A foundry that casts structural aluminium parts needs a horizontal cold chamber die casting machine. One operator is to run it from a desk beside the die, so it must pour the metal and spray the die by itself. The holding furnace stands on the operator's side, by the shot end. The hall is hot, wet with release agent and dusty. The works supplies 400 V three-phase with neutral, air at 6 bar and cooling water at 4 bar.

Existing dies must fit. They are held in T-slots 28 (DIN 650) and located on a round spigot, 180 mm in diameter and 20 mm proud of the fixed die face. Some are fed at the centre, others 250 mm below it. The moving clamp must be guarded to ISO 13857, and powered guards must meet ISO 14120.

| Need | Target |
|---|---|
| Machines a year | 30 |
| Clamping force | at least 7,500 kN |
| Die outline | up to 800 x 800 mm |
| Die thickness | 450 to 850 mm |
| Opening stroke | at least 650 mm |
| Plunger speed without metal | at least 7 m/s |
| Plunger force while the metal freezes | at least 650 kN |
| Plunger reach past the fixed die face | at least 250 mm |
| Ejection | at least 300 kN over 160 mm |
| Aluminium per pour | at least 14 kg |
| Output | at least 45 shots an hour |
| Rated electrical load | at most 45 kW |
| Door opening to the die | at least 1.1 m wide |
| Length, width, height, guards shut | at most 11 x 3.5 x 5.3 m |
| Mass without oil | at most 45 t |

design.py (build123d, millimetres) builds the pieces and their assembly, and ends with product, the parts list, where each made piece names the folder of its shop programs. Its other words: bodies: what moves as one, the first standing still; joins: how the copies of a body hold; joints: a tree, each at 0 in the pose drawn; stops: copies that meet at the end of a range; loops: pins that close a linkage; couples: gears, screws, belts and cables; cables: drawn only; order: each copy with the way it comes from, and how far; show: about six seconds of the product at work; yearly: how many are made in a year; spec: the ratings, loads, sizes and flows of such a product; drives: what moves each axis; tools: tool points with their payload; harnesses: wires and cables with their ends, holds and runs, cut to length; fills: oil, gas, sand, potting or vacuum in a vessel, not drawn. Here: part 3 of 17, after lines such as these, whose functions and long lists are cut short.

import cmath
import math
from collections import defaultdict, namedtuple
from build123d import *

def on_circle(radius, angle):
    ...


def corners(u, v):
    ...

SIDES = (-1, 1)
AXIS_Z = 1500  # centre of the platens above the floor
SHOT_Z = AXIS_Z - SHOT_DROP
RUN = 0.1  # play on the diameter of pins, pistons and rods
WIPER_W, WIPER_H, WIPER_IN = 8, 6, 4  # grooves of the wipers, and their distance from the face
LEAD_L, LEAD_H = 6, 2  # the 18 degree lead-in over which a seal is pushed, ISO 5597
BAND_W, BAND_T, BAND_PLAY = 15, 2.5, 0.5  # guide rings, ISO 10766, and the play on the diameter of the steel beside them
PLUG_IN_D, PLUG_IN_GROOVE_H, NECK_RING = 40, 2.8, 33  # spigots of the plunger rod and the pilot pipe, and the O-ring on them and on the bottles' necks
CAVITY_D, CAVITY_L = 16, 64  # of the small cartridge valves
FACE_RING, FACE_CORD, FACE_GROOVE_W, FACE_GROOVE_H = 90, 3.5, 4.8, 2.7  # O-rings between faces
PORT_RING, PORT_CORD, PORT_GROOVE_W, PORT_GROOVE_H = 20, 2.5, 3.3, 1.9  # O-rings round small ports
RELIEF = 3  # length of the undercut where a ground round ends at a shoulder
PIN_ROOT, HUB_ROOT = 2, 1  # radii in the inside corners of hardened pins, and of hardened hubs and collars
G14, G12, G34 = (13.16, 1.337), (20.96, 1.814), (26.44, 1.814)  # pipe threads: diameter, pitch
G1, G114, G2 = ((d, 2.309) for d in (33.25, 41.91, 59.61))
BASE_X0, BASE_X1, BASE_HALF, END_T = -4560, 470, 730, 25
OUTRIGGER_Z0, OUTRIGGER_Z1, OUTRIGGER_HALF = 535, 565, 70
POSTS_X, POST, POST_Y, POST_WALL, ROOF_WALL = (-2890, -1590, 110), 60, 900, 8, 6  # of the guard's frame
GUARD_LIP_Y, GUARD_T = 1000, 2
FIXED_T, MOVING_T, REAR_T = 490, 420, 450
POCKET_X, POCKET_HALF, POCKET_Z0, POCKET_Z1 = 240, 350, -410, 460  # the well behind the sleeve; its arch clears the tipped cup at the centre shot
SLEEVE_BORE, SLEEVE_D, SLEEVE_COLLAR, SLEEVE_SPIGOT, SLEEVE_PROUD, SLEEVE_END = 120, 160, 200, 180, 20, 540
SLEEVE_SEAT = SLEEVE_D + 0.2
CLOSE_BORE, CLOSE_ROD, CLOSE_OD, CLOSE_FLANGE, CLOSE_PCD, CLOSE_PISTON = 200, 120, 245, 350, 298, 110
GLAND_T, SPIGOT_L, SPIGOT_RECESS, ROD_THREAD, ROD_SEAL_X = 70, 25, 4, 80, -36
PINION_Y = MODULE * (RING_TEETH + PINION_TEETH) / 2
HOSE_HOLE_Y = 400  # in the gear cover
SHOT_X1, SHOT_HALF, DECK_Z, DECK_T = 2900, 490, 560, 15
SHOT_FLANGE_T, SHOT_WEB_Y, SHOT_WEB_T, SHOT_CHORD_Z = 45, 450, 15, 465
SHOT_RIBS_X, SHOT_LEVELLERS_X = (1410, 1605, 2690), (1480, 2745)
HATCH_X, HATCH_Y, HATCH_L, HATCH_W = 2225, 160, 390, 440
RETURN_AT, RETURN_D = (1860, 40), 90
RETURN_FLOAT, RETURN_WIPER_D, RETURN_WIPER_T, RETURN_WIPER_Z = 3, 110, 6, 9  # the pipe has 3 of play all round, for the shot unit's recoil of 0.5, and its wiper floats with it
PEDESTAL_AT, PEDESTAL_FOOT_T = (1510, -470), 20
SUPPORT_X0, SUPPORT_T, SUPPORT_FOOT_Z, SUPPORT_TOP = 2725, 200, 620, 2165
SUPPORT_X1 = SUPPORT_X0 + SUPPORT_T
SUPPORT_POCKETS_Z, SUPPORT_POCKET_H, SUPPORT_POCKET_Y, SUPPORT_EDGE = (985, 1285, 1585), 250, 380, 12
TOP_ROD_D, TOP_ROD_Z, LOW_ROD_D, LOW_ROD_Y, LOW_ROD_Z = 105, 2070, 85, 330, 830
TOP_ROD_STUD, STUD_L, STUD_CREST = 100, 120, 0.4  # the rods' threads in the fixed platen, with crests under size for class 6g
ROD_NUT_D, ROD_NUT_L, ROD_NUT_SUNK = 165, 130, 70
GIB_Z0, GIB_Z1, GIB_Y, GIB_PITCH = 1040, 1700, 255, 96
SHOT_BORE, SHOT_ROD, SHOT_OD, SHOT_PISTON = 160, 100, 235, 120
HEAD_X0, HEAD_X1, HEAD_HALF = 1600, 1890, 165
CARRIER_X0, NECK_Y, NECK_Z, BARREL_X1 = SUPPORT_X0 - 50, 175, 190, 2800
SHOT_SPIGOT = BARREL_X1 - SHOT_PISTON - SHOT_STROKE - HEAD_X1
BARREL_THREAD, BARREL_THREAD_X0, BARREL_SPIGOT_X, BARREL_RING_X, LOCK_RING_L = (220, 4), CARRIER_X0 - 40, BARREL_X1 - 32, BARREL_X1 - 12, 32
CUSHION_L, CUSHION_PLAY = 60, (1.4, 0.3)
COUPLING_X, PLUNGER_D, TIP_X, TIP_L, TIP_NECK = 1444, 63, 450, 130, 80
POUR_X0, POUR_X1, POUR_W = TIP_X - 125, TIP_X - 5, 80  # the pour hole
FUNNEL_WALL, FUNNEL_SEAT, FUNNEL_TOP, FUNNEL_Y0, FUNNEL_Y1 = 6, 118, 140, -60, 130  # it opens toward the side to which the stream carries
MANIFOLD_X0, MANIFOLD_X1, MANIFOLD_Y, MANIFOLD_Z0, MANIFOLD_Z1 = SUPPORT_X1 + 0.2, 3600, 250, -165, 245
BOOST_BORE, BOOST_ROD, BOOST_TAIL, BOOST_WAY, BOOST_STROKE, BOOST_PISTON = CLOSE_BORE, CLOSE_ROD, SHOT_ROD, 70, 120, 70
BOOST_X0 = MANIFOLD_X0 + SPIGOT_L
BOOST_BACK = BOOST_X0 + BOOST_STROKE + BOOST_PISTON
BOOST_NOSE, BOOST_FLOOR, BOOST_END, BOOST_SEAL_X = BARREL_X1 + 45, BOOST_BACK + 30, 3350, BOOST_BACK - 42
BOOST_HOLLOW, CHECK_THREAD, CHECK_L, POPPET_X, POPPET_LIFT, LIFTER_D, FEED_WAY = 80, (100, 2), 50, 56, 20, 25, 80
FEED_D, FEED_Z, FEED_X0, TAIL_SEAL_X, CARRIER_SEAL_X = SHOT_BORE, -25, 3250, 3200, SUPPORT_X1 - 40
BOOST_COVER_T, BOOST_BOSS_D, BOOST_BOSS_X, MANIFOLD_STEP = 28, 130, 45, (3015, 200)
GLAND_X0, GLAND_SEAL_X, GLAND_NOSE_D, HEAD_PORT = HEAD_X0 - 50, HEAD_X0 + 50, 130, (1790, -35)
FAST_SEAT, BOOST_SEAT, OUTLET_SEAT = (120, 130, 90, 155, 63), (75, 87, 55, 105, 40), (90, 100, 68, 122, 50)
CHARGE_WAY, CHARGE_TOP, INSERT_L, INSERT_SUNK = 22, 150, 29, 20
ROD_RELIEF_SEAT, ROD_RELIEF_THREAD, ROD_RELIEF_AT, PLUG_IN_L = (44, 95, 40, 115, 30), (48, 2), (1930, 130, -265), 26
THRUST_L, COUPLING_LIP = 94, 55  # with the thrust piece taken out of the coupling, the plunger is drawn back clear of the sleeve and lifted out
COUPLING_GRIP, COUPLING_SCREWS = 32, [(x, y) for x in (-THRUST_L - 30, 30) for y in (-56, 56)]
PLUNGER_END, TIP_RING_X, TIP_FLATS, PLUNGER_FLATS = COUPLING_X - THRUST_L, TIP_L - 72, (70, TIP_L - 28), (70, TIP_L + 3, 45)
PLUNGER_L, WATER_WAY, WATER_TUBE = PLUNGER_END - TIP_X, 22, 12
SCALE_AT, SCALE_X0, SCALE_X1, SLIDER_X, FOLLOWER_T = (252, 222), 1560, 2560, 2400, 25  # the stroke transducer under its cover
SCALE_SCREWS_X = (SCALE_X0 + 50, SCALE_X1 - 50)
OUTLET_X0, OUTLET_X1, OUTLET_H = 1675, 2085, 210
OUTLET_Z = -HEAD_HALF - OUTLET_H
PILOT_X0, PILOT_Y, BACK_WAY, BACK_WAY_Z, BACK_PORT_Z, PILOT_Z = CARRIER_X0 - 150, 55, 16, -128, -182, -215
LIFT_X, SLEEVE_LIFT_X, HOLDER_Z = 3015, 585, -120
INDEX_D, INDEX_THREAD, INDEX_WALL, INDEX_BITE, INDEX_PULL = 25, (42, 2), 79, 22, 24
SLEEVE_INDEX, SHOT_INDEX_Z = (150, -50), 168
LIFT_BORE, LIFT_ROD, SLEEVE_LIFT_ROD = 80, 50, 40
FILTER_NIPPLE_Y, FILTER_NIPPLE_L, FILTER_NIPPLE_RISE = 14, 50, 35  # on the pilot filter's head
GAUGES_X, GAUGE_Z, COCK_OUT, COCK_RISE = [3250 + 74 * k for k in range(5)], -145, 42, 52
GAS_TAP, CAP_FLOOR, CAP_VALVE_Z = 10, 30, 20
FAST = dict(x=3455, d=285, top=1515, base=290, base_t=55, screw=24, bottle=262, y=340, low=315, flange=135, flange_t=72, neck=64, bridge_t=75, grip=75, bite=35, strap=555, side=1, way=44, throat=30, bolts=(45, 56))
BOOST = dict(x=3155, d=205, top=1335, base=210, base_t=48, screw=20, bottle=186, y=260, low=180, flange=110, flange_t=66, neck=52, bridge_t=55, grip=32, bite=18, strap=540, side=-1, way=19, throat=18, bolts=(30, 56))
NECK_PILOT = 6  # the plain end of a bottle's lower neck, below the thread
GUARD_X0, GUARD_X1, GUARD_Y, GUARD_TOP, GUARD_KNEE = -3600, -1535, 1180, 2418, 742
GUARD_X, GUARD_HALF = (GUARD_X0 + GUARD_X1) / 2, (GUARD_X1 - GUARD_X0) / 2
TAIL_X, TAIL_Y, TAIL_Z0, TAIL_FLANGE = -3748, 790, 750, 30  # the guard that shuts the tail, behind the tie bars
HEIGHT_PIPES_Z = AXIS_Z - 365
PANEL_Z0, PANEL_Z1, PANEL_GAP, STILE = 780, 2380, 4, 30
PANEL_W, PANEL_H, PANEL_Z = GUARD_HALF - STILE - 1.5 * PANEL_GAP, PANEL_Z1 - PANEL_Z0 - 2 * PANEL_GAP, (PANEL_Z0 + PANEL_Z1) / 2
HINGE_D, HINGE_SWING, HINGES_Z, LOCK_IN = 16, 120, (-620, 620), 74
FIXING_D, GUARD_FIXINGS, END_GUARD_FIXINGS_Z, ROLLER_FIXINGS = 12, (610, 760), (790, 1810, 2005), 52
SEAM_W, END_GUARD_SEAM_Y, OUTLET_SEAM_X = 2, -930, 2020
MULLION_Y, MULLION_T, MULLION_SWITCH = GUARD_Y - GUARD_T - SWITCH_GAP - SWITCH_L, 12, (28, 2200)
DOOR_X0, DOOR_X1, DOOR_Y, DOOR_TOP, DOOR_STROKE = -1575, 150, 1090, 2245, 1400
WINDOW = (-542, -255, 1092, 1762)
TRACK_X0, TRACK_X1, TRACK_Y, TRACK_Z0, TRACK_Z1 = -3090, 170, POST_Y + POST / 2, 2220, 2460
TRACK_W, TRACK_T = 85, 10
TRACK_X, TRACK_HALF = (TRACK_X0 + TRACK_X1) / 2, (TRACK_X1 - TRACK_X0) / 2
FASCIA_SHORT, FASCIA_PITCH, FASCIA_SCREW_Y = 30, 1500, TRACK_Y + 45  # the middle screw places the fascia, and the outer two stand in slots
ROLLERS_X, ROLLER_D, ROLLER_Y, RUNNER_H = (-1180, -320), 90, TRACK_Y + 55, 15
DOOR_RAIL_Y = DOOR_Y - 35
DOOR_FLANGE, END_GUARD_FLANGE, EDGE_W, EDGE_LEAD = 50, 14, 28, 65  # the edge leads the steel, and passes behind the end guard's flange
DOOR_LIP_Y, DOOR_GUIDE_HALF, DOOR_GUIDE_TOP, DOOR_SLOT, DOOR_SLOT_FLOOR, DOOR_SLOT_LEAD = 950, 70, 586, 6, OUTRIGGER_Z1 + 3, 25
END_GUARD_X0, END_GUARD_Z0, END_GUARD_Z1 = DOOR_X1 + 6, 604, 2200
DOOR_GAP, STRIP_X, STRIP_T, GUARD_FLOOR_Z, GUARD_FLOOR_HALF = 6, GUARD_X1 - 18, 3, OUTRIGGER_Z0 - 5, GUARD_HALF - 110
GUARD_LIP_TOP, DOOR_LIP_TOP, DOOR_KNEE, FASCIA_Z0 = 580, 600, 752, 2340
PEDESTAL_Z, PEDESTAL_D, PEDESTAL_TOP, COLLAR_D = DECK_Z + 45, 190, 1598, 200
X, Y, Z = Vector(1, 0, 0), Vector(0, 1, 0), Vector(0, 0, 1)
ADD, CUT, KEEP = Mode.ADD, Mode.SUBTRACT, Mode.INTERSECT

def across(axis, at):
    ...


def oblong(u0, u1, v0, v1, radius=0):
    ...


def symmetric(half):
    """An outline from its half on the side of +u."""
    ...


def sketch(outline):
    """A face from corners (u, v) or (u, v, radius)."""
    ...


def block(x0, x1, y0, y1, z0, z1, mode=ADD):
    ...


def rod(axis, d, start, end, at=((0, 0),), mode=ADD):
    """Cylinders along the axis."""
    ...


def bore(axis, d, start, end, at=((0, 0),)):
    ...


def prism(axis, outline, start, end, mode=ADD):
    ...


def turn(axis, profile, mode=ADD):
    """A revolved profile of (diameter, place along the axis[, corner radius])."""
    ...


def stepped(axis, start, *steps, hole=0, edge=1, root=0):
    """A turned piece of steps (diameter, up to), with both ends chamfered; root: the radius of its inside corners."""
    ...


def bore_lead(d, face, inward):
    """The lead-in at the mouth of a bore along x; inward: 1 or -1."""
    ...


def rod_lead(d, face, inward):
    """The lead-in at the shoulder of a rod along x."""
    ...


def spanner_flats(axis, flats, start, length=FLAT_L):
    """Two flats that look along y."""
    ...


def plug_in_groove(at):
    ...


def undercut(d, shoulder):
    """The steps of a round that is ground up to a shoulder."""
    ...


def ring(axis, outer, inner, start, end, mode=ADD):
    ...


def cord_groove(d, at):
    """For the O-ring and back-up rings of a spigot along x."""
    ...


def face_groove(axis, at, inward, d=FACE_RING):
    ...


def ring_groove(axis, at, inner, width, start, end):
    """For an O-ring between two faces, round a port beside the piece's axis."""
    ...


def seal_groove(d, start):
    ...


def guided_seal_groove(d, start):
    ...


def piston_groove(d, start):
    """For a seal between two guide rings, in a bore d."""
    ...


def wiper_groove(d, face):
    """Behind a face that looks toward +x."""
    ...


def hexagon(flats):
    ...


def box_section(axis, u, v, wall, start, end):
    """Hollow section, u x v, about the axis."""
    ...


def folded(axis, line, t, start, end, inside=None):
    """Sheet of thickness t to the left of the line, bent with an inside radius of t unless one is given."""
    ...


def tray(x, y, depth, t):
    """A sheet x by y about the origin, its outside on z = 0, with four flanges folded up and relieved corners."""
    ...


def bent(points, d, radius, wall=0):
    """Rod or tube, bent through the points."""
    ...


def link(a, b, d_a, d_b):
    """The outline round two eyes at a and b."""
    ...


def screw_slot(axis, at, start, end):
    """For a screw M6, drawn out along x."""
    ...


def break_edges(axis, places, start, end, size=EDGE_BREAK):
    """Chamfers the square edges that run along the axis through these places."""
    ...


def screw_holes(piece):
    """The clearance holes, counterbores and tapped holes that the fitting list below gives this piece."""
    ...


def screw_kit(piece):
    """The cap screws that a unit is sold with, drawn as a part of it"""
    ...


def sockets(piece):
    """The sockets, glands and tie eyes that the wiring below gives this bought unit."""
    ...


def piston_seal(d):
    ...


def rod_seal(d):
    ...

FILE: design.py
def make_shot_base_deck():
    with BuildPart() as deck:
        block(BASE_X1, SHOT_X1, -SHOT_HALF, SHOT_HALF, -DECK_T, 0)
        prism(Z, oblong(HATCH_X - HATCH_L / 2 + 40, HATCH_X + HATCH_L / 2 - 40, HATCH_Y - HATCH_W / 2 + 40, HATCH_Y + HATCH_W / 2 - 40, 20), -DECK_T, 0, CUT)
        bore(Z, RETURN_D + 4 * RETURN_FLOAT, -DECK_T, 0, [RETURN_AT])
        screw_holes("Shot base deck")
    return deck.part


def make_shot_base_rib():
    with BuildPart() as rib:
        block(-10, 10, SHOT_WEB_Y, SHOT_HALF, SHOT_FLANGE_T, SHOT_CHORD_Z)
    return rib.part


def make_lifting_lug():
    with BuildPart() as piece:
        span = (SHOT_RIBS_X[1] - SHOT_RIBS_X[0]) / 2 - 10
        block(-span, span, SHOT_WEB_Y, SHOT_HALF - 4, 335, SHOT_CHORD_Z)
        rod(Y, 44, SHOT_HALF - 4, SHOT_HALF + 25, [(0, 400)])
        rod(Y, 66, SHOT_HALF + 25, SHOT_HALF + 40, [(0, 400)])
    return piece.part


def make_shot_base_cheek():
    with BuildPart() as cheek:
        block(2695, SHOT_X1, -25, 25, 0, 178)
        screw_holes("Shot base cheek")
    return cheek.part


def make_support_saddle():
    # Milled after welding
    with BuildPart() as saddle:
        block(SUPPORT_X0 - 10, SHOT_X1, 50 - SHOT_HALF, SHOT_HALF - 50, 0, SUPPORT_FOOT_Z - DECK_Z)
    return saddle.part


def make_pedestal_seat():
    with BuildPart() as piece:
        block(-210, 210, -140, 140, 0, PEDESTAL_Z - PEDESTAL_FOOT_T - DECK_Z)
        screw_holes("Pedestal seat")
    return piece.part


def make_deck_hatch():
    with BuildPart() as hatch:
        prism(Z, oblong(-HATCH_L / 2, HATCH_L / 2, -HATCH_W / 2, HATCH_W / 2, 8), 0, 12)
        screw_holes("Deck hatch")
    return hatch.part


def make_hose_shield():
    with BuildPart() as shield:
        folded(X, [(-45, 0), (45, 0), (45, 372), (-5, 372)], 3, -210, 210)
        screw_holes("Hose shield")
    return shield.part


def make_return_gland():
    with BuildPart() as gland:
        stepped(Z, 0, (185, 22), (125, 40), hole=RETURN_D + 2 * RETURN_FLOAT)
        bore(Z, RETURN_WIPER_D + 2 * RETURN_FLOAT, RETURN_WIPER_Z, RETURN_WIPER_Z + RETURN_WIPER_T + 0.3)
        screw_holes("Return gland")
    return gland.part


def make_return_wiper():
    with BuildPart() as piece:
        ring(Z, RETURN_WIPER_D, RETURN_D - 1, 0, RETURN_WIPER_T)
    return piece.part


def make_support_plate():
    with BuildPart() as piece:
        foot = SHOT_HALF - 50.2
        prism(X, symmetric([(foot, SUPPORT_FOOT_Z), (foot, 850, 80), (510, 925, 80), (510, 1875, 60), (150, SUPPORT_TOP, 60)]), 0, SUPPORT_T)
        fillet([e for e in piece.edges() if e.center().Z > SUPPORT_FOOT_Z + 1 and e.bounding_box().size.X < 1], SUPPORT_EDGE)
        prism(X, oblong(-NECK_Y - 0.2, NECK_Y + 0.2, SHOT_Z - NECK_Z, AXIS_Z + NECK_Z + 0.1, 10), 0, SUPPORT_T, CUT)
        for s in SIDES:
            for z in SUPPORT_POCKETS_Z:
                prism(Y, oblong(47, SUPPORT_T - 47, z, z + SUPPORT_POCKET_H, 38), s * SUPPORT_POCKET_Y, s * 520, CUT)
        fillet([e for e in piece.edges() if abs(abs(e.center().Y) - SUPPORT_POCKET_Y) < 0.01 and e.bounding_box().size.Y < 1 and 0 < e.center().X < SUPPORT_T], 25)
        for d, at in ((TOP_ROD_D, [(0, TOP_ROD_Z)]), (LOW_ROD_D, [(s * LOW_ROD_Y, LOW_ROD_Z) for s in SIDES])):
            bore(X, d + 0.4, 0, SUPPORT_T, at)
            bore(X, d + 50, SUPPORT_T - ROD_NUT_SUNK, SUPPORT_T, at)
        screw_holes("Support plate")
    return piece.part


def make_top_shot_rod():
    with BuildPart() as piece:
        stepped(X, FIXED_T - STUD_L, (TOP_ROD_STUD - STUD_CREST, FIXED_T - 10), (TOP_ROD_STUD - 6, FIXED_T), (TOP_ROD_D, SUPPORT_X1 - 2), edge=4)
    return piece.part


def make_low_shot_rod():
    with BuildPart() as piece:
        stepped(X, FIXED_T - STUD_L, (LOW_ROD_D - STUD_CREST, FIXED_T), (LOW_ROD_D, SUPPORT_X1 - 2), edge=4)
    return piece.part


def slotted_nut(d, outer, length):
    stepped(X, 0, (outer, length), hole=d, edge=4)
    for angle in (0, 90, 180, 270):  # slots for a hook spanner
        with Locations(Rot(angle, 0, 0) * Pos(length / 2, outer / 2, 0)):
            Box(length, 12, 12, mode=CUT)


def make_top_rod_nut():
    with BuildPart() as nut:
        slotted_nut(TOP_ROD_D, ROD_NUT_D, ROD_NUT_L)
    return nut.part


def make_low_rod_nut():
    with BuildPart() as nut:
        slotted_nut(LOW_ROD_D, ROD_NUT_D - 20, ROD_NUT_L)
    return nut.part


def make_top_rod_end_nut():
    with BuildPart() as nut:
        slotted_nut(TOP_ROD_D, TOP_ROD_D + 42, ROD_NUT_SUNK - 2)
    return nut.part


def make_low_rod_end_nut():
    with BuildPart() as nut:
        slotted_nut(LOW_ROD_D, LOW_ROD_D + 42, ROD_NUT_SUNK - 2)
    return nut.part


def make_carrier_gib():
    with BuildPart() as gib:
        half, lip = (GIB_Z1 - GIB_Z0) / 2, CARRIER_X0 - SUPPORT_X0 - 0.2
        prism(Z, [(0, -39), (0, 40), (lip - 16, 40), (lip - 16, -70), (lip, -70), (lip, -39)], -half, half)
        screw_holes("Carrier gib")
    return gib.part


def make_index_bolt():
    with BuildPart() as piece:
        stepped(Z, -30, (INDEX_THREAD[0], 0), (44, 42), hole=INDEX_D + 0.05)
        prism(Z, sketch(hexagon(46)) - Face(Wire.make_circle(20)), 0, 14)
        bore(Z, 33, 5, 13 + INDEX_PULL)
    return piece.part


def make_index_bolt_pin():
    with BuildPart() as piece:
        stepped(Z, -INDEX_WALL - INDEX_BITE, (INDEX_D - 0.05, 5), (32, 13), (INDEX_D - 0.05, 43), (50, 60), edge=2)
    return piece.part


# --- Shot unit


POUR_HOLE = link((POUR_X0 + POUR_W / 2, 0), (POUR_X1 - POUR_W / 2, 0), POUR_W, POUR_W)


def make_shot_sleeve():
    # Hardened, nitrided and honed; the 180 spigot locates the die
    with BuildPart() as sleeve:
        stepped(X, -SLEEVE_PROUD, (SLEEVE_SPIGOT, 0), (SLEEVE_COLLAR, 39.8), (SLEEVE_D - 3, 40 + RELIEF), (SLEEVE_D, SLEEVE_END), hole=SLEEVE_BORE, root=HUB_ROOT)
        prism(Z, POUR_HOLE, 0, SLEEVE_D, CUT)
        bore_lead(SLEEVE_BORE, SLEEVE_END, -1)
        screw_holes("Shot sleeve")
    return sleeve.part


def make_sleeve_holder():
    # Clamps the sleeve to the platen and carries its hot end
    with BuildPart() as piece:
        stepped(X, POCKET_X, (230, POCKET_X + 60))
        prism(X, link((0, 0), SLEEVE_INDEX, 170, 76), POCKET_X, POCKET_X + 60)  # ear for the index bolt
        rod(X, 66, POCKET_X, POCKET_X + INDEX_WALL, [SLEEVE_INDEX])
        block(POCKET_X + 60, SLEEVE_LIFT_X + 60, -60, 60, HOLDER_Z, -SLEEVE_D / 2 + 15)
        block(POCKET_X, POCKET_X + 60, -60, 60, HOLDER_Z, FUNNEL_SEAT)
        bore(X, SLEEVE_SEAT, POCKET_X, POCKET_X + 60)
        bore(X, SLEEVE_D + 16, POCKET_X + 60, SLEEVE_LIFT_X + 60)
        block(SLEEVE_END - 60, SLEEVE_END, -15, 15, HOLDER_Z, -SLEEVE_D / 2 - 0.05)  # pad under the sleeve
        screw_holes("Sleeve holder")
    return piece.part


def funnel_body(wall):
    """Neck and flare, less a wall."""
    neck = lambda less: oblong(POUR_X0 + less, POUR_X1 - less, less - POUR_W / 2, POUR_W / 2 - less, POUR_W / 2 - less - 1)
    mouth = lambda less: oblong(POCKET_X + 65 + less, TIP_X - less, FUNNEL_Y0 + less, FUNNEL_Y1 - less, 40 - less)
    rim = [(mouth(wall), FUNNEL_TOP)] if wall else [(mouth(0.3), FUNNEL_TOP - FUNNEL_WALL), (mouth(0), FUNNEL_TOP)]
    add(Solid.make_loft([(Pos(0, 0, z) * sketch(outline)).outer_wire() for outline, z in ((neck(3 + wall), SLEEVE_BORE / 2 + 8), (neck(2 + wall), SLEEVE_D / 2 + 2), *rim)], ruled=True))


def funnel_ear():
    extrude(across(Z, FUNNEL_TOP) * sketch(oblong(POCKET_X + 10, POUR_X0 + 20, -55, 55, 8)), FUNNEL_TOP - FUNNEL_SEAT, dir=-Z, taper=2)


def funnel_hollow():
    funnel_body(FUNNEL_WALL)
    block(POUR_X1 - 25, TIP_X + 10, FUNNEL_Y0 - 10, FUNNEL_Y1 + 10, FUNNEL_TOP - 35, FUNNEL_TOP)  # the cup's bottom passes here


def make_pour_funnel():
    # Hangs from the sleeve's holder into the pour hole
    with BuildPart() as hollow:
        funnel_hollow()
    with BuildPart() as piece:
        funnel_body(0)
        funnel_ear()
        add(hollow.part, mode=CUT)
        screw_holes("Pour funnel")
    return piece.part


def make_plunger_tip():
    # Water cooled
    with BuildPart() as piece:
        stepped(X, 0, (SLEEVE_BORE - 0.12, TIP_L - 30), (TIP_NECK, TIP_L), edge=2)
        bore(X, PLUG_IN_D, 22, TIP_L)
        bore(X, 48, TIP_L - 58, TIP_L)
        turn(X, [(0, TIP_L - 65), (PLUG_IN_D, TIP_L - 65), (45, TIP_L - 58), (0, TIP_L - 58)], CUT)  # lead-in
        spanner_flats(X, *TIP_FLATS)
    return piece.part


def make_plunger_rod():
    # Its origin is the tip's face
    with BuildPart() as piece:
        stepped(X, TIP_RING_X - 8, (PLUG_IN_D - RUN, TIP_L - 50), (48, TIP_L - 6), (44, TIP_L), (TIP_NECK, TIP_L + 30), (PLUNGER_D, PLUNGER_L - 30), (94, PLUNGER_L))
        plug_in_groove(TIP_RING_X)  # its O-ring keeps the water out of the sleeve
        spanner_flats(X, *PLUNGER_FLATS)
        screw_holes("Plunger rod")
    return piece.part


def make_plunger_water_tube():
    # Feeds the tip; the water returns round it
    with BuildPart() as piece:
        ring(X, WATER_TUBE, WATER_TUBE - 3, 35, PLUNGER_L - 24)
    return piece.part


def coupling_half():
    front = -THRUST_L - COUPLING_LIP
    stepped(X, front, (148, COUPLING_LIP), edge=3)
    turn(X, [(0, front), (PLUNGER_D + 0.4, front), (PLUNGER_D + 0.4, -THRUST_L - 30), (96.4, -THRUST_L - 30), (96.4, 30), (70, 30), (70, COUPLING_LIP), (0, COUPLING_LIP)], CUT)
    block(front, COUPLING_LIP, -75, 75, -75, 0, CUT)


def make_coupling_cap():
    with BuildPart() as piece:
        coupling_half()
        for x, y in COUPLING_SCREWS:  # the seats of the screw heads are open to the side
            block(x - 10, x + 10, *sorted((y, 1.5 * y)), COUPLING_GRIP, 75, CUT)
        screw_holes("Coupling cap")
    return piece.part


def make_coupling_base():
    with BuildPart() as base:
        coupling_half()
        screw_holes("Coupling base")
    return base.part


def make_thrust_piece():
    with BuildPart() as piece:
        stepped(X, -THRUST_L, (96, 0), edge=2)
    return piece.part

def make_shot_head():
    with BuildPart() as piece:
        prism(X, oblong(-HEAD_HALF, HEAD_HALF, -HEAD_HALF, HEAD_HALF, 4), HEAD_X0, HEAD_X1)
        stepped(X, HEAD_X1 - 5, (SHOT_BORE - RUN, HEAD_X1 + SHOT_SPIGOT), edge=2)
        cord_groove(SHOT_BORE, HEAD_X1 + SHOT_SPIGOT / 2)
        bore(X, GLAND_NOSE_D, HEAD_X0, HEAD_X1 + SHOT_SPIGOT)
        bore(X, SHOT_BORE, HEAD_X0, HEAD_X0 + SPIGOT_L + 1)
        screw_holes("Shot head")
    return piece.part


def make_shot_gland():
    with BuildPart() as piece:
        stepped(X, GLAND_X0, (2 * HEAD_HALF - 6, HEAD_X0), (SHOT_BORE - RUN, HEAD_X0 + SPIGOT_L), (GLAND_NOSE_D - 1, HEAD_X0 + 110), hole=SHOT_ROD + RUN, edge=3)
        cord_groove(SHOT_BORE, HEAD_X0 + SPIGOT_L / 2)
        seal_groove(SHOT_ROD, GLAND_SEAL_X)
        wiper_groove(SHOT_ROD, GLAND_X0 + 2 * WIPER_IN + WIPER_W)
        screw_holes("Shot gland")
    return piece.part


def make_shot_barrel():
    # Honed
    with BuildPart() as piece:
        d = BARREL_THREAD[0]
        stepped(X, HEAD_X1, (2 * HEAD_HALF - 6, HEAD_X1 + 60), (SHOT_OD, BARREL_THREAD_X0 - 10), (d - 8, BARREL_THREAD_X0), (d, BARREL_SPIGOT_X - 2), (BOOST_BORE - RUN, BARREL_X1 - 1), hole=SHOT_BORE, edge=2)
        cord_groove(BOOST_BORE, BARREL_RING_X)
        bore_lead(SHOT_BORE, HEAD_X1, 1)
        screw_holes("Shot barrel")
    return piece.part


def make_barrel_lock_ring():
    with BuildPart() as piece:
        slotted_nut(BARREL_THREAD[0], 280, LOCK_RING_L)
    return piece.part


def make_shot_piston():
    # Piston, cushion collar and rod in one; the iron gland guides the rod
    with BuildPart() as piece:
        face = BARREL_X1 - SHOT_PISTON
        stepped(X, COUPLING_X, (96, COUPLING_X + 30), (70, COUPLING_X + 62), *undercut(SHOT_ROD, face - CUSHION_L), (SHOT_ROD, face), (SHOT_BORE - BAND_PLAY, BARREL_X1), edge=2)
        turn(X, [(0, face - CUSHION_L), (GLAND_NOSE_D - CUSHION_PLAY[0], face - CUSHION_L), (GLAND_NOSE_D - CUSHION_PLAY[1], face), (0, face)])
        rod_lead(SHOT_ROD, COUPLING_X + 62, 1)
        piston_groove(SHOT_BORE, BARREL_X1 - 67)
    return piece.part


def make_shot_piston_seal():
    with BuildPart() as seal:
        piston_seal(SHOT_BORE)
    return seal.part


def make_shot_rod_seal():
    with BuildPart() as seal:
        rod_seal(SHOT_ROD)
    return seal.part


def make_shot_carrier():
    # Its flange takes the shot's reaction; its neck slides in the support plate
    with BuildPart() as piece:
        prism(X, oblong(-GIB_Y + 39.2, GIB_Y - 39.2, -210, 210, 10), CARRIER_X0, SUPPORT_X0)
        prism(X, oblong(-NECK_Y, NECK_Y, -NECK_Z, NECK_Z, 12), SUPPORT_X0, MANIFOLD_X0)
        stepped(X, MANIFOLD_X0 - 5, (BOOST_BORE - RUN, BOOST_X0), edge=2)
        cord_groove(BOOST_BORE, MANIFOLD_X0 + SPIGOT_L / 2)
        bore(X, BARREL_THREAD[0], CARRIER_X0, BARREL_SPIGOT_X)
        bore(X, BARREL_THREAD[0] + 1, BARREL_SPIGOT_X - 8, BARREL_SPIGOT_X)  # the thread's relief
        bore(X, BOOST_BORE, BARREL_SPIGOT_X, BARREL_X1)
        bore_lead(BOOST_BORE, BARREL_SPIGOT_X, 1)
        bore(X, BOOST_ROD + BAND_PLAY, BARREL_X1, BOOST_X0)
        guided_seal_groove(BOOST_ROD, CARRIER_SEAL_X)
        ring_groove(X, (PILOT_Y, BACK_WAY_Z), PORT_RING, PORT_GROOVE_W, MANIFOLD_X0 - PORT_GROOVE_H, MANIFOLD_X0)
        screw_holes("Shot carrier")
    return piece.part


def make_shot_manifold():
    # Holds the intensifier and the shot valves
    with BuildPart() as manifold:
        prism(Y, [(MANIFOLD_X0, MANIFOLD_Z0), (MANIFOLD_X1, MANIFOLD_Z0), (MANIFOLD_X1, MANIFOLD_Z1), (MANIFOLD_STEP[0], MANIFOLD_Z1), MANIFOLD_STEP, (MANIFOLD_X0, MANIFOLD_STEP[1])], -MANIFOLD_Y, MANIFOLD_Y)
        xs, ys, zs = (MANIFOLD_X0, MANIFOLD_X1), (-MANIFOLD_Y, MANIFOLD_Y), (MANIFOLD_Z0, MANIFOLD_Z1)
        break_edges(X, [(y, z) for y in ys for z in zs], *xs)
        break_edges(Y, [*((x, MANIFOLD_Z0) for x in xs), (MANIFOLD_X1, MANIFOLD_Z1), (MANIFOLD_STEP[0], MANIFOLD_Z1), (MANIFOLD_X0, MANIFOLD_STEP[1])], *ys)
        break_edges(Z, [(x, y) for x in xs for y in ys], *zs)
        bore(X, BOOST_BORE, MANIFOLD_X0, BOOST_FLOOR)
        bore(X, BOOST_BORE + 20, BOOST_BACK - 20, BOOST_FLOOR)  # lets the oil behind the piston
        bore(X, BOOST_TAIL + BAND_PLAY, BOOST_FLOOR, FEED_X0)
        seal_groove(BOOST_TAIL, TAIL_SEAL_X)
        bore(X, FEED_D, FEED_X0, MANIFOLD_X1, [(0, FEED_Z)])
        chamfer(manifold.edges().filter_by(GeomType.CIRCLE).sort_by(Axis.X)[-1], LEAD_H)
        bore_lead(BOOST_BORE, MANIFOLD_X0, 1)
        screw_holes("Shot manifold")
    return manifold.part


def make_intensifier_piston():
    with BuildPart() as piece:
        stepped(X, BOOST_NOSE, *undercut(BOOST_ROD, BOOST_BACK - BOOST_PISTON), (BOOST_BORE - BAND_PLAY, BOOST_BACK), (130, BOOST_FLOOR), (BOOST_TAIL - 2, BOOST_FLOOR + RELIEF), (BOOST_TAIL, BOOST_END), edge=3)
        piston_groove(BOOST_BORE, BOOST_SEAL_X)
        screw_holes("Intensifier piston")
    return piece.part


def make_check_valve():
    # Its poppet opens out of the intensifier's nose, and shuts when the intensifier starts
    with BuildPart() as piece:
        seat = BOOST_HOLLOW + 8
        turn(X, [(seat, 0), (CHECK_THREAD[0], 0), (CHECK_THREAD[0], CHECK_L), (BOOST_HOLLOW, CHECK_L), (BOOST_HOLLOW, 4)])
        block(CHECK_L - 20, CHECK_L, -seat / 2, seat / 2, -3, 3)  # guide of the poppet
        turn(X, [(0, -POPPET_LIFT - 12), (seat, -POPPET_LIFT - 12), (seat, -POPPET_LIFT), (BOOST_HOLLOW, 4 - POPPET_LIFT), (16, 14 - POPPET_LIFT), (16, POPPET_X), (0, POPPET_X)])
    return piece.part


def make_poppet_lifter():
    # Holds the check valve open while the intensifier is home, so that the plunger can push its oil back
    with BuildPart() as piece:
        length = MANIFOLD_X1 - SPIGOT_L - BOOST_NOSE - POPPET_X
        stepped(Z, -30, (20, -6), (16, 0), (LIFTER_D, length - 40), (16, length))
    return piece.part


def make_intensifier_cover():
    # Closes the feed chamber
    with BuildPart() as piece:
        prism(X, oblong(-165, 165, MANIFOLD_Z0 + 10 - FEED_Z, 220 - FEED_Z, 10), 0, BOOST_COVER_T)
        stepped(X, -SPIGOT_L, (FEED_D - RUN, 5), edge=2)
        cord_groove(FEED_D, -SPIGOT_L / 2)
        rod(X, BOOST_BOSS_D, BOOST_COVER_T, BOOST_BOSS_X)
        screw_holes("Intensifier cover")
    return piece.part


def make_outlet_block():
    # Meters the oil that leaves the rod side
    with BuildPart() as piece:
        prism(X, oblong(-130, 130, -HEAD_HALF - OUTLET_H, -HEAD_HALF, 3), OUTLET_X0, OUTLET_X1)
        with BuildSketch(Plane((*HEAD_PORT, -HEAD_HALF)), Plane((*RETURN_AT, OUTLET_Z + FACE_GROOVE_H))):  # grooves of O-rings
            Circle(FACE_RING / 2 + FACE_GROOVE_W)
            Circle(FACE_RING / 2, mode=CUT)
        extrude(amount=-FACE_GROOVE_H, mode=CUT)
        bore(X, PLUG_IN_D, OUTLET_X1 - PLUG_IN_L, OUTLET_X1, [(PILOT_Y, PILOT_Z)])
        chamfer(piece.edges().filter_by(GeomType.CIRCLE).group_by(Axis.X)[-1].sort_by(SortBy.RADIUS)[-1], LEAD_H)
        block(OUTLET_SEAM_X, OUTLET_SEAM_X + 2 * SEAM_W, -130, -129, OUTLET_Z, -HEAD_HALF, CUT)
        screw_holes("Outlet block")
    return piece.part


def make_return_pipe():
    # Slides in the deck when the shot height changes
    with BuildPart() as piece:
        stepped(Z, -580, *undercut(RETURN_D, -18), (150, 0))
        screw_holes("Return pipe")
    return piece.part


def make_pilot_block():
    with BuildPart() as piece:
        block(PILOT_X0, CARRIER_X0, -110, 110, -310, -HEAD_HALF)
        for z, x in ((PILOT_Z, PILOT_X0), (BACK_PORT_Z, CARRIER_X0 - PORT_GROOVE_H)):
            ring_groove(X, (PILOT_Y, z), PORT_RING, PORT_GROOVE_W, x, x + PORT_GROOVE_H)
        screw_holes("Pilot block")
    return piece.part


def make_pilot_pipe():
    # Brings the oil that draws the plunger back; it plugs into the outlet block
    with BuildPart() as piece:
        stepped(X, OUTLET_X1 - 24, (PLUG_IN_D - RUN, OUTLET_X1 + 4), (42, PILOT_X0 - 23), (88, PILOT_X0))
        plug_in_groove(OUTLET_X1 - 15)
        screw_holes("Pilot pipe")
    return piece.part


def make_scale_cover():
    # Covers the plunger's stroke scale
    with BuildPart() as cover:
        folded(X, [(300, 165), (300, 245), (215, 245), (215, 175)], 2, COUPLING_X + COUPLING_LIP + FOLLOWER_T + 6, 2620)
        screw_slot(Y, (SCALE_SCREWS_X[1], SCALE_AT[1]), 298, 300)
        screw_holes("Scale cover")
    return cover.part


def make_scale_cover_bracket():
    with BuildPart() as piece:
        folded(X, [(HEAD_HALF + 8, 40), (HEAD_HALF + 8, 112), (298, 112), (298, 200)], 8, -110, 110, inside=12)
        screw_holes("Scale cover bracket")
    return piece.part


def make_follower_arm():
    # Takes the stroke transducer's rod along with the coupling; a stop from 4 m/s in 5 ms bends it with under 50 N/mm2
    with BuildPart() as piece:
        y, z = SCALE_AT
        prism(X, [(-42, 40, 5), (50, 40), (y + 35, z - 5, 10), (y, z + 24, 10), (-42, 85, 20)], 0, FOLLOWER_T)
        bore(X, SHOT_ROD + 3, 0, FOLLOWER_T)
        screw_holes("Follower arm")
    return piece.part


def make_shot_transducer():
    # About the axis of its rod
    with BuildPart() as piece:
        block(SCALE_X0, SCALE_X1, 16, 46, -17, 17)
        screw_holes("Shot transducer")
        sockets("Shot transducer")
    return piece.part


def make_shot_transducer_slider():
    with BuildPart() as piece:
        block(SLIDER_X - 25, SLIDER_X + 25, -10, 15.8, -15, 15)
        rod(X, 14, COUPLING_X + COUPLING_LIP + FOLLOWER_T, SLIDER_X)
        screw_holes("Shot transducer slider")
    return piece.part


def lift_cylinder(top, low):
    """A tie rod cylinder, upright about z."""
    rod(Z, 95, low + 45, top)
    rod(Z, 14, low - 8, top, corners(46, 46))
    prism(Z, oblong(-62, 62, -62, 62, 8), low, low + 45)


def lift_rod(d, low, top):
    stepped(Z, low, (d, top - 18), (116, top))


def make_shot_lift_cylinder():
    with BuildPart() as cylinder:
        lift_cylinder(870, 510)
        block(SUPPORT_X1 - LIFT_X, 68, -80, 80, 870, 950)
        rod(Y, 28, 62, 122, [(0, 532)])  # counterbalance valve
        bore(Z, LIFT_ROD + RUN, 560, 950)
        screw_holes("Shot lift cylinder")
    return cylinder.part


def make_shot_lift_rod():
    with BuildPart() as piece:
        lift_rod(LIFT_ROD, 560, SHOT_Z + MANIFOLD_Z0)
        screw_holes("Shot lift rod")
    return piece.part


def make_sleeve_lift_cylinder():
    with BuildPart() as cylinder:
        lift_cylinder(935, DECK_Z + 20)
        prism(Z, oblong(-62, 62, -62, 62, 8), 935, 980)
        block(-62, 62, -105, 105, DECK_Z, DECK_Z + 20)
        bore(Z, SLEEVE_LIFT_ROD + RUN, 625, 980)
        screw_holes("Sleeve lift cylinder")
    return cylinder.part


def make_sleeve_lift_rod():
    with BuildPart() as piece:
        lift_rod(SLEEVE_LIFT_ROD, 625, SHOT_Z + HOLDER_Z)
        screw_holes("Sleeve lift rod")
    return piece.part


def pilot_valve(x, y, z):
    """A solenoid pilot valve with a hand throttle, on a cover whose face is z."""
    block(x - 35, x + 35, y - 32, y + 32, z, z + 62)
    rod(Z, 34, z + 62, z + 78, [(x, y)])
    rod(Z, 30, z, z + 95, [(x - 42, y - 42)])
    rod(Z, 58, z + 95, z + 120, [(x - 42, y - 42)])


def cartridge(seat):
    """The sleeve under a valve's cover, with the waist by which the oil leaves sideways."""
    sleeve, shoulder, nose, end, _ = seat
    stepped(Z, 1 - end, (nose - RUN, 8 - shoulder), (0.6 * sleeve, -12), (sleeve - RUN, 1))


def make_fast_shot_valve():
    with BuildPart() as piece:
        stepped(Z, 0, (232, 48), edge=4)
        cartridge(FAST_SEAT)
        pilot_valve(8, 0, 48)
        screw_holes("Fast shot valve")
        sockets("Fast shot valve")
    return piece.part


def make_intensifier_valve():
    with BuildPart() as piece:
        prism(Z, oblong(-63, 63, -63, 63, 14), 0, 45)
        cartridge(BOOST_SEAT)
        block(-28, 28, -30, 30, 45, 100)
        rod(Z, 24, 45, 110, [(0, -48)])
        rod(Z, 46, 110, 130, [(0, -48)])
        screw_holes("Intensifier valve")
        sockets("Intensifier valve")
    return piece.part


def make_outlet_valve():
    with BuildPart() as piece:
        prism(Z, oblong(-70, 70, -70, 70, 10), 0, 40)
        cartridge(OUTLET_SEAT)
        block(-30, 30, -32, 32, 40, 95)
        rod(Z, 26, 95, 135)
        screw_holes("Outlet valve")
        sockets("Outlet valve")
    return piece.part


def make_pressure_sensor():
    with BuildPart() as sensor:
        stepped(Z, -12, (G14[0], 0), (27, 45))
        block(-20, 20, -24, 24, 45, 80)
        sockets("Pressure sensor")
    return sensor.part


def make_needle_valve():
    with BuildPart() as piece:
        stepped(Z, -14, (G12[0], 0), (28, 45), (14, 68))
        rod(X, 18, 0, 32, [(0, 28)])
        stepped(Z, 68, (52, 80), edge=3)
    return piece.part


def make_safety_valve():
    with BuildPart() as piece:
        stepped(Z, 1 - CAVITY_L, (CAVITY_D - RUN, 10 - CAVITY_L), (7, -14), (G12[0], 0), (28, 45), (14, 68), edge=0.5)
        stepped(Z, 68, (52, 80), edge=3)
    return piece.part


def make_insert_check_valve():
    with BuildPart() as piece:
        stepped(Z, -INSERT_L, (G1[0], 0), hole=CHARGE_WAY)
        prism(Z, hexagon(CHARGE_WAY + 2), -8, 0, CUT)
    return piece.part


def make_rod_side_relief_valve():
    # Its nose lies toward the rod side, its waist in the way to the tank
    with BuildPart() as piece:
        d, depth, nose, floor = ROD_RELIEF_SEAT[:4]
        stepped(Z, 1 - floor, (nose - RUN, -depth), (nose - 6, -30), (d - RUN, -20), (ROD_RELIEF_THREAD[0], 0), (56, 6), (40, 70), (20, 95), edge=0.5)
        prism(Z, hexagon(41), 6, 40)
    return piece.part


def make_gauge_cock():
    with BuildPart() as cock:
        stepped(Z, -12, (G14[0], 0), (24, COCK_OUT + 16), (9, 78))
        rod(Y, 20, 0, COCK_RISE, [(0, COCK_OUT)])
        prism(Z, [at for k in range(3) for at in (on_circle(24, 120 * k + 90), on_circle(8, 120 * k + 150))], 78, 86)
        screw_holes("Gauge cock")
    return cock.part


def dial_ticks(face, radius):
    """Eleven ticks over 270 degrees, engraved in a dial whose centre and outward normal the plane gives."""
    with Locations(face.location):
        with PolarLocations(radius - 3, 11, -45, 270, endpoint=True):
            Box(5, 1, 0.6, mode=CUT)


def make_pressure_gauge():
    with BuildPart() as gauge:
        stepped(Z, -12, (G14[0], 0), (16, 14))
        rod(Y, 66, -18, 14, [(0, 42)])
        bore(Y, 58, -18, -16, [(0, 42)])
        block(-1, 1, -17, -16, 42, 62)
        dial_ticks(Plane((0, -16, 42), x_dir=X, z_dir=-Y), 28)
    return gauge.part


def make_pilot_filter():
    with BuildPart() as filter:
        turn(Z, [(0, -222), (20, -222), (20, -205), (88, -195, 22), (88, -50), (102, -50), (102, 0), (0, 0)])
        with Locations(*(Pos(40, s * FILTER_NIPPLE_Y, -30) * Rot(0, 90 - FILTER_NIPPLE_RISE, 0) for s in SIDES)):
            Cylinder(11, FILTER_NIPPLE_L, align=(Align.CENTER, Align.CENTER, Align.MIN))
        screw_holes("Pilot filter")
    return filter.part


def make_filter_bracket():
    with BuildPart() as bracket:
        folded(Y, [(0, 50), (0, 0), (115, 0)], 6, -40, 40)
        screw_holes("Filter bracket")
    return bracket.part


def make_solenoid_valve():
    with BuildPart() as piece:
        block(-34, 34, -23, 23, 0, 48)
        rod(X, 44, 34, 108, [(0, 24)])
        block(60, 92, -14, 14, 40, 83)
        screw_kit("Solenoid valve")
        sockets("Solenoid valve")
    return piece.part


def make_return_valve():
    with BuildPart() as piece:
        block(-60, 60, -70, 70, 0, 105)
        block(-22, 22, 70, 125, 50, 88)
        screw_kit("Return valve")
        screw_holes("Return valve")
        sockets("Return valve")
    return piece.part


def accumulator(bank):
    d, top, half = bank["d"], bank["top"], bank["base"] / 2
    prism(Z, oblong(-half, half, -half, half, 12), 0, bank["base_t"])
    stepped(Z, bank["base_t"], (d, top), edge=6)
    block(0, bank["side"] * (d / 2 + 22), -45, 45, bank["strap"] - 30, bank["strap"] + 30)  # lug for the bottle rail
    turn(Z, [(0, 0), (d / 4, 0), (d / 4, 90), (0.78 * d, 90), (0.78 * d, 500), (0, 500)], CUT)  # oil, under the free piston
    bore(Z, 0.78 * d, 620, top - 90)  # nitrogen
    bore(Z, bank["way"], top - 90, top)
    face_groove(Z, 0, 1)
    face_groove(Z, top, -1)


def bottle(bank):
    d, neck, low, top, flange = bank["bottle"], bank["neck"], bank["low"], bank["top"], bank["flange_t"]
    high = top - flange - 18
    shape = lambda w, n, foot, head: [(n, foot), (n, low + w), (d - 2 * w, low + w + 0.2 * d, 0.4 * d - w), (d - 2 * w, high - w - 0.2 * d, 0.4 * d - w), (n, high - w), (n, head)]
    foot = low - 28 - flange + CAP_FLOOR
    turn(Z, shape(0, neck, foot, top) + shape(0.045 * d, bank["throat"], foot, top)[::-1])
    ring(Z, neck + 1, neck - 3, foot, foot + NECK_PILOT, CUT)
    face_groove(Z, foot, 1, NECK_RING)
    face_groove(Z, top, -1, NECK_RING)


def bottle_flange(bank, floor):
    stepped(Z, 0, (bank["flange"], bank["flange_t"]), edge=3)
    bore(Z, bank["neck"], floor, bank["flange_t"])


def gas_bridge(bank):
    half = bank["flange"] / 2 - 2
    block(-half, half, -bank["y"] - half, bank["y"] + half, 0, bank["bridge_t"])


def bottle_rail(bank):
    half = bank["y"] + bank["bottle"] / 2 + 28
    prism(Y, [(0, -40), (45, -40), (45, -34), (6, -34), (6, 34), (45, 34), (45, 40), (0, 40)], -half, half)


def strap_line(bank):
    """Corners, diameter and bend radius of a bottle's strap."""
    r, end = bank["bottle"] / 2 + 5, bank["d"] / 2 + 46
    return [(end, -r, 0), (-r, -r, 0), (-r, r, 0), (end, r, 0)], 10, r


def make_fast_shot_accumulator():
    with BuildPart() as piece:
        accumulator(FAST)
        screw_holes("Fast shot accumulator")
    return piece.part


def make_intensifier_accumulator():
    with BuildPart() as piece:
        accumulator(BOOST)
        screw_holes("Intensifier accumulator")
    return piece.part


def make_fast_shot_bottle():
    with BuildPart() as piece:
        bottle(FAST)
    return piece.part


def make_intensifier_bottle():
    with BuildPart() as piece:
        bottle(BOOST)
    return piece.part


def make_fast_shot_bottle_flange():
    with BuildPart() as piece:
        bottle_flange(FAST, 0)
        screw_holes("Fast shot bottle flange")
    return piece.part


def make_intensifier_bottle_flange():
    with BuildPart() as piece:
        bottle_flange(BOOST, 0)
        screw_holes("Intensifier bottle flange")
    return piece.part


def make_fast_shot_drain_cap():
    with BuildPart() as piece:
        bottle_flange(FAST, CAP_FLOOR)
        screw_holes("Fast shot drain cap")
    return piece.part


def make_intensifier_drain_cap():
    with BuildPart() as piece:
        bottle_flange(BOOST, CAP_FLOOR)
        screw_holes("Intensifier drain cap")
    return piece.part


def make_fast_shot_gas_bridge():
    with BuildPart() as bridge:
        gas_bridge(FAST)
        screw_holes("Fast shot gas bridge")
    return bridge.part


def make_intensifier_gas_bridge():
    with BuildPart() as bridge:
        gas_bridge(BOOST)
        screw_holes("Intensifier gas bridge")
    return bridge.part


def make_fast_shot_bottle_rail():
    with BuildPart() as rail:
        bottle_rail(FAST)
        screw_holes("Fast shot bottle rail")
    return rail.part


def make_intensifier_bottle_rail():
    with BuildPart() as rail:
        bottle_rail(BOOST)
        screw_holes("Intensifier bottle rail")
    return rail.part


def make_fast_shot_strap():
    with BuildPart() as strap:
        bent(*strap_line(FAST))
    return strap.part


def make_intensifier_strap():
    with BuildPart() as strap:
        bent(*strap_line(BOOST))
    return strap.part


# --- Guards


def make_guard_post():
    with BuildPart() as piece:
        box_section(Z, POST, POST, POST_WALL, OUTRIGGER_Z1, TRACK_Z1)
        screw_holes("Guard post")
    return piece.part


def make_roof_beam():
    with BuildPart() as beam:
        box_section(Y, POST, POST, ROOF_WALL, POST / 2 - POST_Y, POST_Y - POST / 2)
        screw_holes("Roof beam")
    return beam.part


def make_door_track():
    # Channel 240 x 85
    with BuildPart() as track:
        y, w, t = TRACK_Y, TRACK_W, TRACK_T
        prism(X, [(y, TRACK_Z0), (y + w, TRACK_Z0), (y + w, TRACK_Z0 + t), (y + t, TRACK_Z0 + t), (y + t, TRACK_Z1 - t), (y + w, TRACK_Z1 - t), (y + w, TRACK_Z1), (y, TRACK_Z1)], -TRACK_HALF, TRACK_HALF)
        screw_holes("Door track")
    return track.part


def make_door_runner():
    with BuildPart() as runner:
        block(6 - TRACK_HALF, TRACK_HALF - 6, -6, 6, 0, RUNNER_H)
    return runner.part


def make_track_end_plate():
    with BuildPart() as piece:
        block(0, 6, -TRACK_W / 2, TRACK_W / 2, TRACK_Z0, TRACK_Z1)
    return piece.part


def make_track_fascia():
    with BuildPart() as fascia:
        edge, step_z = TRACK_Y + TRACK_W + 7, GUARD_TOP - GUARD_T
        folded(X, [(DOOR_RAIL_Y + 15, FASCIA_Z0), (DOOR_RAIL_Y + 15, step_z), (edge, step_z), (edge, TRACK_Z1 + 3), (TRACK_Y + 15, TRACK_Z1 + 3)], 3, -TRACK_HALF, TRACK_HALF - FASCIA_SHORT, inside=3.2)
        for s in SIDES:
            screw_slot(Z, (s * FASCIA_PITCH - FASCIA_SHORT / 2, FASCIA_SCREW_Y), TRACK_Z1, TRACK_Z1 + 3)
        screw_holes("Track fascia")
    return fascia.part


def make_toggle_guard():
    with BuildPart() as guard:
        t = GUARD_T
        folded(X, [(BASE_HALF + 3, GUARD_FLOOR_Z), (GUARD_LIP_Y, GUARD_FLOOR_Z), (GUARD_LIP_Y, OUTRIGGER_Z1)], t, -GUARD_FLOOR_HALF, GUARD_FLOOR_HALF)  # its floor, under the outriggers
        folded(X, [(GUARD_LIP_Y, OUTRIGGER_Z0), (GUARD_LIP_Y, GUARD_LIP_TOP), (GUARD_Y, GUARD_KNEE), (GUARD_Y, GUARD_TOP), (TRACK_Y + TRACK_W + 14, GUARD_TOP)], t, 2.5 * t - GUARD_HALF, GUARD_HALF - 2.5 * t)
        folded(Z, [(GUARD_HALF, GUARD_Y - 28), (GUARD_HALF, GUARD_Y), (-GUARD_HALF, GUARD_Y), (-GUARD_HALF, GUARD_Y - 28)], t, GUARD_KNEE + 8, GUARD_TOP - 6)
        prism(Y, oblong(STILE - GUARD_HALF, GUARD_HALF - STILE, PANEL_Z0, PANEL_Z1, 2), GUARD_Y - t, GUARD_Y, CUT)
        bore(Y, FIXING_D, GUARD_Y - t, GUARD_Y, [(s * x, PANEL_Z1 + 18) for s in SIDES for x in GUARD_FIXINGS])
        screw_holes("Toggle guard")
    return guard.part


def make_closing_strip():
    # Stands inside the toggle guard's mouth, and follows the sliding door's skin and rail
    with BuildPart() as piece:
        skin, rail, top = DOOR_Y + DOOR_GAP, DOOR_RAIL_Y + 40 + DOOR_GAP, GUARD_TOP - GUARD_T
        lip, wall, guide, fascia = GUARD_LIP_Y - GUARD_T, GUARD_Y - GUARD_T, DOOR_LIP_Y + 23, DOOR_RAIL_Y + 19
        along_door = [(guide, OUTRIGGER_Z1 + 2), (guide, DOOR_GUIDE_TOP + 3), (DOOR_LIP_Y + DOOR_GAP, DOOR_GUIDE_TOP + 3), (DOOR_LIP_Y + DOOR_GAP, DOOR_LIP_TOP - 2), (skin, DOOR_KNEE - 2),
                      (skin, DOOR_TOP - 2 * DOOR_GAP), (rail, DOOR_TOP), (rail, FASCIA_Z0 + 1), (fascia, FASCIA_Z0 + 1), (fascia, top)]
        along_guard = [(wall, top, 4), (wall, GUARD_KNEE + 1, 4), (lip, GUARD_LIP_TOP + 1), (lip, OUTRIGGER_Z1 + 2)]
        prism(X, along_door + along_guard, -STRIP_T / 2, STRIP_T / 2)
    return piece.part


def tail_guard():
    """One half; the two are screwed together round the closing cylinder."""
    seat = GUARD_X0 - GUARD_T
    folded(Z, [(seat, GUARD_Y - 15), (seat, TAIL_Y), (TAIL_X, TAIL_Y), (TAIL_X, GUARD_T), (TAIL_X - TAIL_FLANGE, GUARD_T)], GUARD_T, TAIL_Z0, GUARD_TOP - 6)
    half = CLOSE_OD / 2 + 12
    prism(X, oblong(-half, half, AXIS_Z - half, AXIS_Z + half, half - 10), TAIL_X, TAIL_X + GUARD_T, CUT)
    block(TAIL_X - TAIL_FLANGE, TAIL_X + GUARD_T, 0, 3 * GUARD_T, AXIS_Z - CLOSE_FLANGE / 2 - 15, AXIS_Z + CLOSE_FLANGE / 2 + 15, CUT)  # room for its cap
    block(TAIL_X - TAIL_FLANGE, TAIL_X + GUARD_T, 0, 3 * GUARD_T, TAIL_Z0, TAIL_Z0 + 280, CUT)  # the flange passes over the valves


def make_front_tail_guard():
    with BuildPart() as piece:
        tail_guard()
        mirror(about=Plane.XZ, mode=Mode.REPLACE)
        screw_holes("Front tail guard")
    return piece.part


def make_rear_tail_guard():
    with BuildPart() as piece:
        tail_guard()
        for d, at in ((130, (PINION_Y, AXIS_Z)), (90, (PINION_Y, HEIGHT_PIPES_Z)), (60, (HOSE_HOLE_Y, AXIS_Z))):  # die height motor, its pipes, opening pipe
            bore(X, d, TAIL_X, TAIL_X + GUARD_T, [at])
        screw_holes("Rear tail guard")
    return piece.part


def make_door_mullion():
    # Behind the two doors' meeting edges; the cams catch behind its arms
    with BuildPart() as piece:
        foot = GUARD_KNEE - (GUARD_Y - MULLION_Y - MULLION_T) * (GUARD_KNEE - 580) / (GUARD_Y - GUARD_LIP_Y) + 3  # on the guard's skirt
        arm = LOCK_IN + 20
        prism(Y, symmetric([(50, foot), (50, PANEL_Z - 50, 5), (arm, PANEL_Z - 50, 5), (arm, PANEL_Z - 15, 5), (50, PANEL_Z - 15, 5), (50, GUARD_TOP - GUARD_T)]), MULLION_Y, MULLION_Y + MULLION_T)
        screw_holes("Door mullion")
    return piece.part


def lock_cutout(x, y):
    prism(Z, oblong(x - 12, x + 12, y - 35, y + 35, 2), 0, GUARD_T, CUT)


def make_guard_door():
    with BuildPart() as door:
        tray(PANEL_W, PANEL_H, 20, GUARD_T)
        lock_cutout(LOCK_IN - PANEL_W / 2, 0)
        screw_holes("Guard door")
    return door.part


def make_door_lock():
    with BuildPart() as lock:
        prism(Z, oblong(-15, 15, -55, 55, 5), -9, 0)
        prism(Z, oblong(-11.8, 11.8, -34.8, 34.8, 2), 0, 22)
        prism(Z, oblong(-9, 9, -40, 20, 3), -12, -9)
        bore(Z, 10.1, 0, 22)
        screw_holes("Door lock")
    return lock.part


def make_lock_cam():
    with BuildPart() as piece:
        depth = GUARD_Y - MULLION_Y + 0.3
        rod(Z, 10, 0, depth)
        prism(Z, link((0, 0), (0, 26), 18, 14), depth, depth + 4)
    return piece.part


def hinge_frame_half():
    rod(Z, 8, -50, 50)
    stop = 90 + HINGE_SWING + math.degrees(math.acos((HINGE_D / 2 + 1) / 12))  # of the lugs that the door's skin meets
    for s in SIDES:
        stepped(Z, s * 22, (HINGE_D, s * 50), edge=1.5)
        block(4, 14, 0, HINGE_D / 2 + 1, s * 24, s * 48)
        prism(Z, [(0, 0), on_circle(12, stop), on_circle(12, stop + 30)], s * 24, s * 44)


def hinge_door_half():
    stepped(Z, -21.8, (HINGE_D, 21.8), hole=8.1)
    block(-12, -4.5, 0, HINGE_D / 2 + 1, -20, 20)


def make_hinge_frame_half():
    with BuildPart() as half:
        hinge_frame_half()
    return half.part


def make_hinge_door_half():
    with BuildPart() as half:
        hinge_door_half()
    return half.part

def sliding_door():
    t = GUARD_T
    folded(X, [(DOOR_LIP_Y, 570), (DOOR_LIP_Y, DOOR_LIP_TOP), (DOOR_Y, DOOR_KNEE), (DOOR_Y, DOOR_TOP), (DOOR_RAIL_Y, DOOR_TOP)], t, DOOR_X0 + 2.5 * t, DOOR_X1 - 2.5 * t)
    folded(Z, [(DOOR_X1, DOOR_Y - DOOR_FLANGE), (DOOR_X1, DOOR_Y), (DOOR_X0, DOOR_Y), (DOOR_X0, DOOR_Y - 30)], t, 760, DOOR_TOP - 6)
    outer, inner = DOOR_Y - 4 * t, DOOR_Y - DOOR_FLANGE  # the leading flange goes on down, and shuts the end guard's corner
    prism(X, [(outer, 770), (inner, 770), (inner, 700), (DOOR_LIP_Y, END_GUARD_Z0, 2), (outer, END_GUARD_Z0, 10)], DOOR_X1 - t, DOOR_X1)
    prism(Y, oblong(*WINDOW, 50), DOOR_Y - t, DOOR_Y, CUT)


def make_front_sliding_door():
    with BuildPart() as door:
        sliding_door()
        mirror(about=Plane.XZ, mode=Mode.REPLACE)
        screw_holes("Front sliding door")
    return door.part
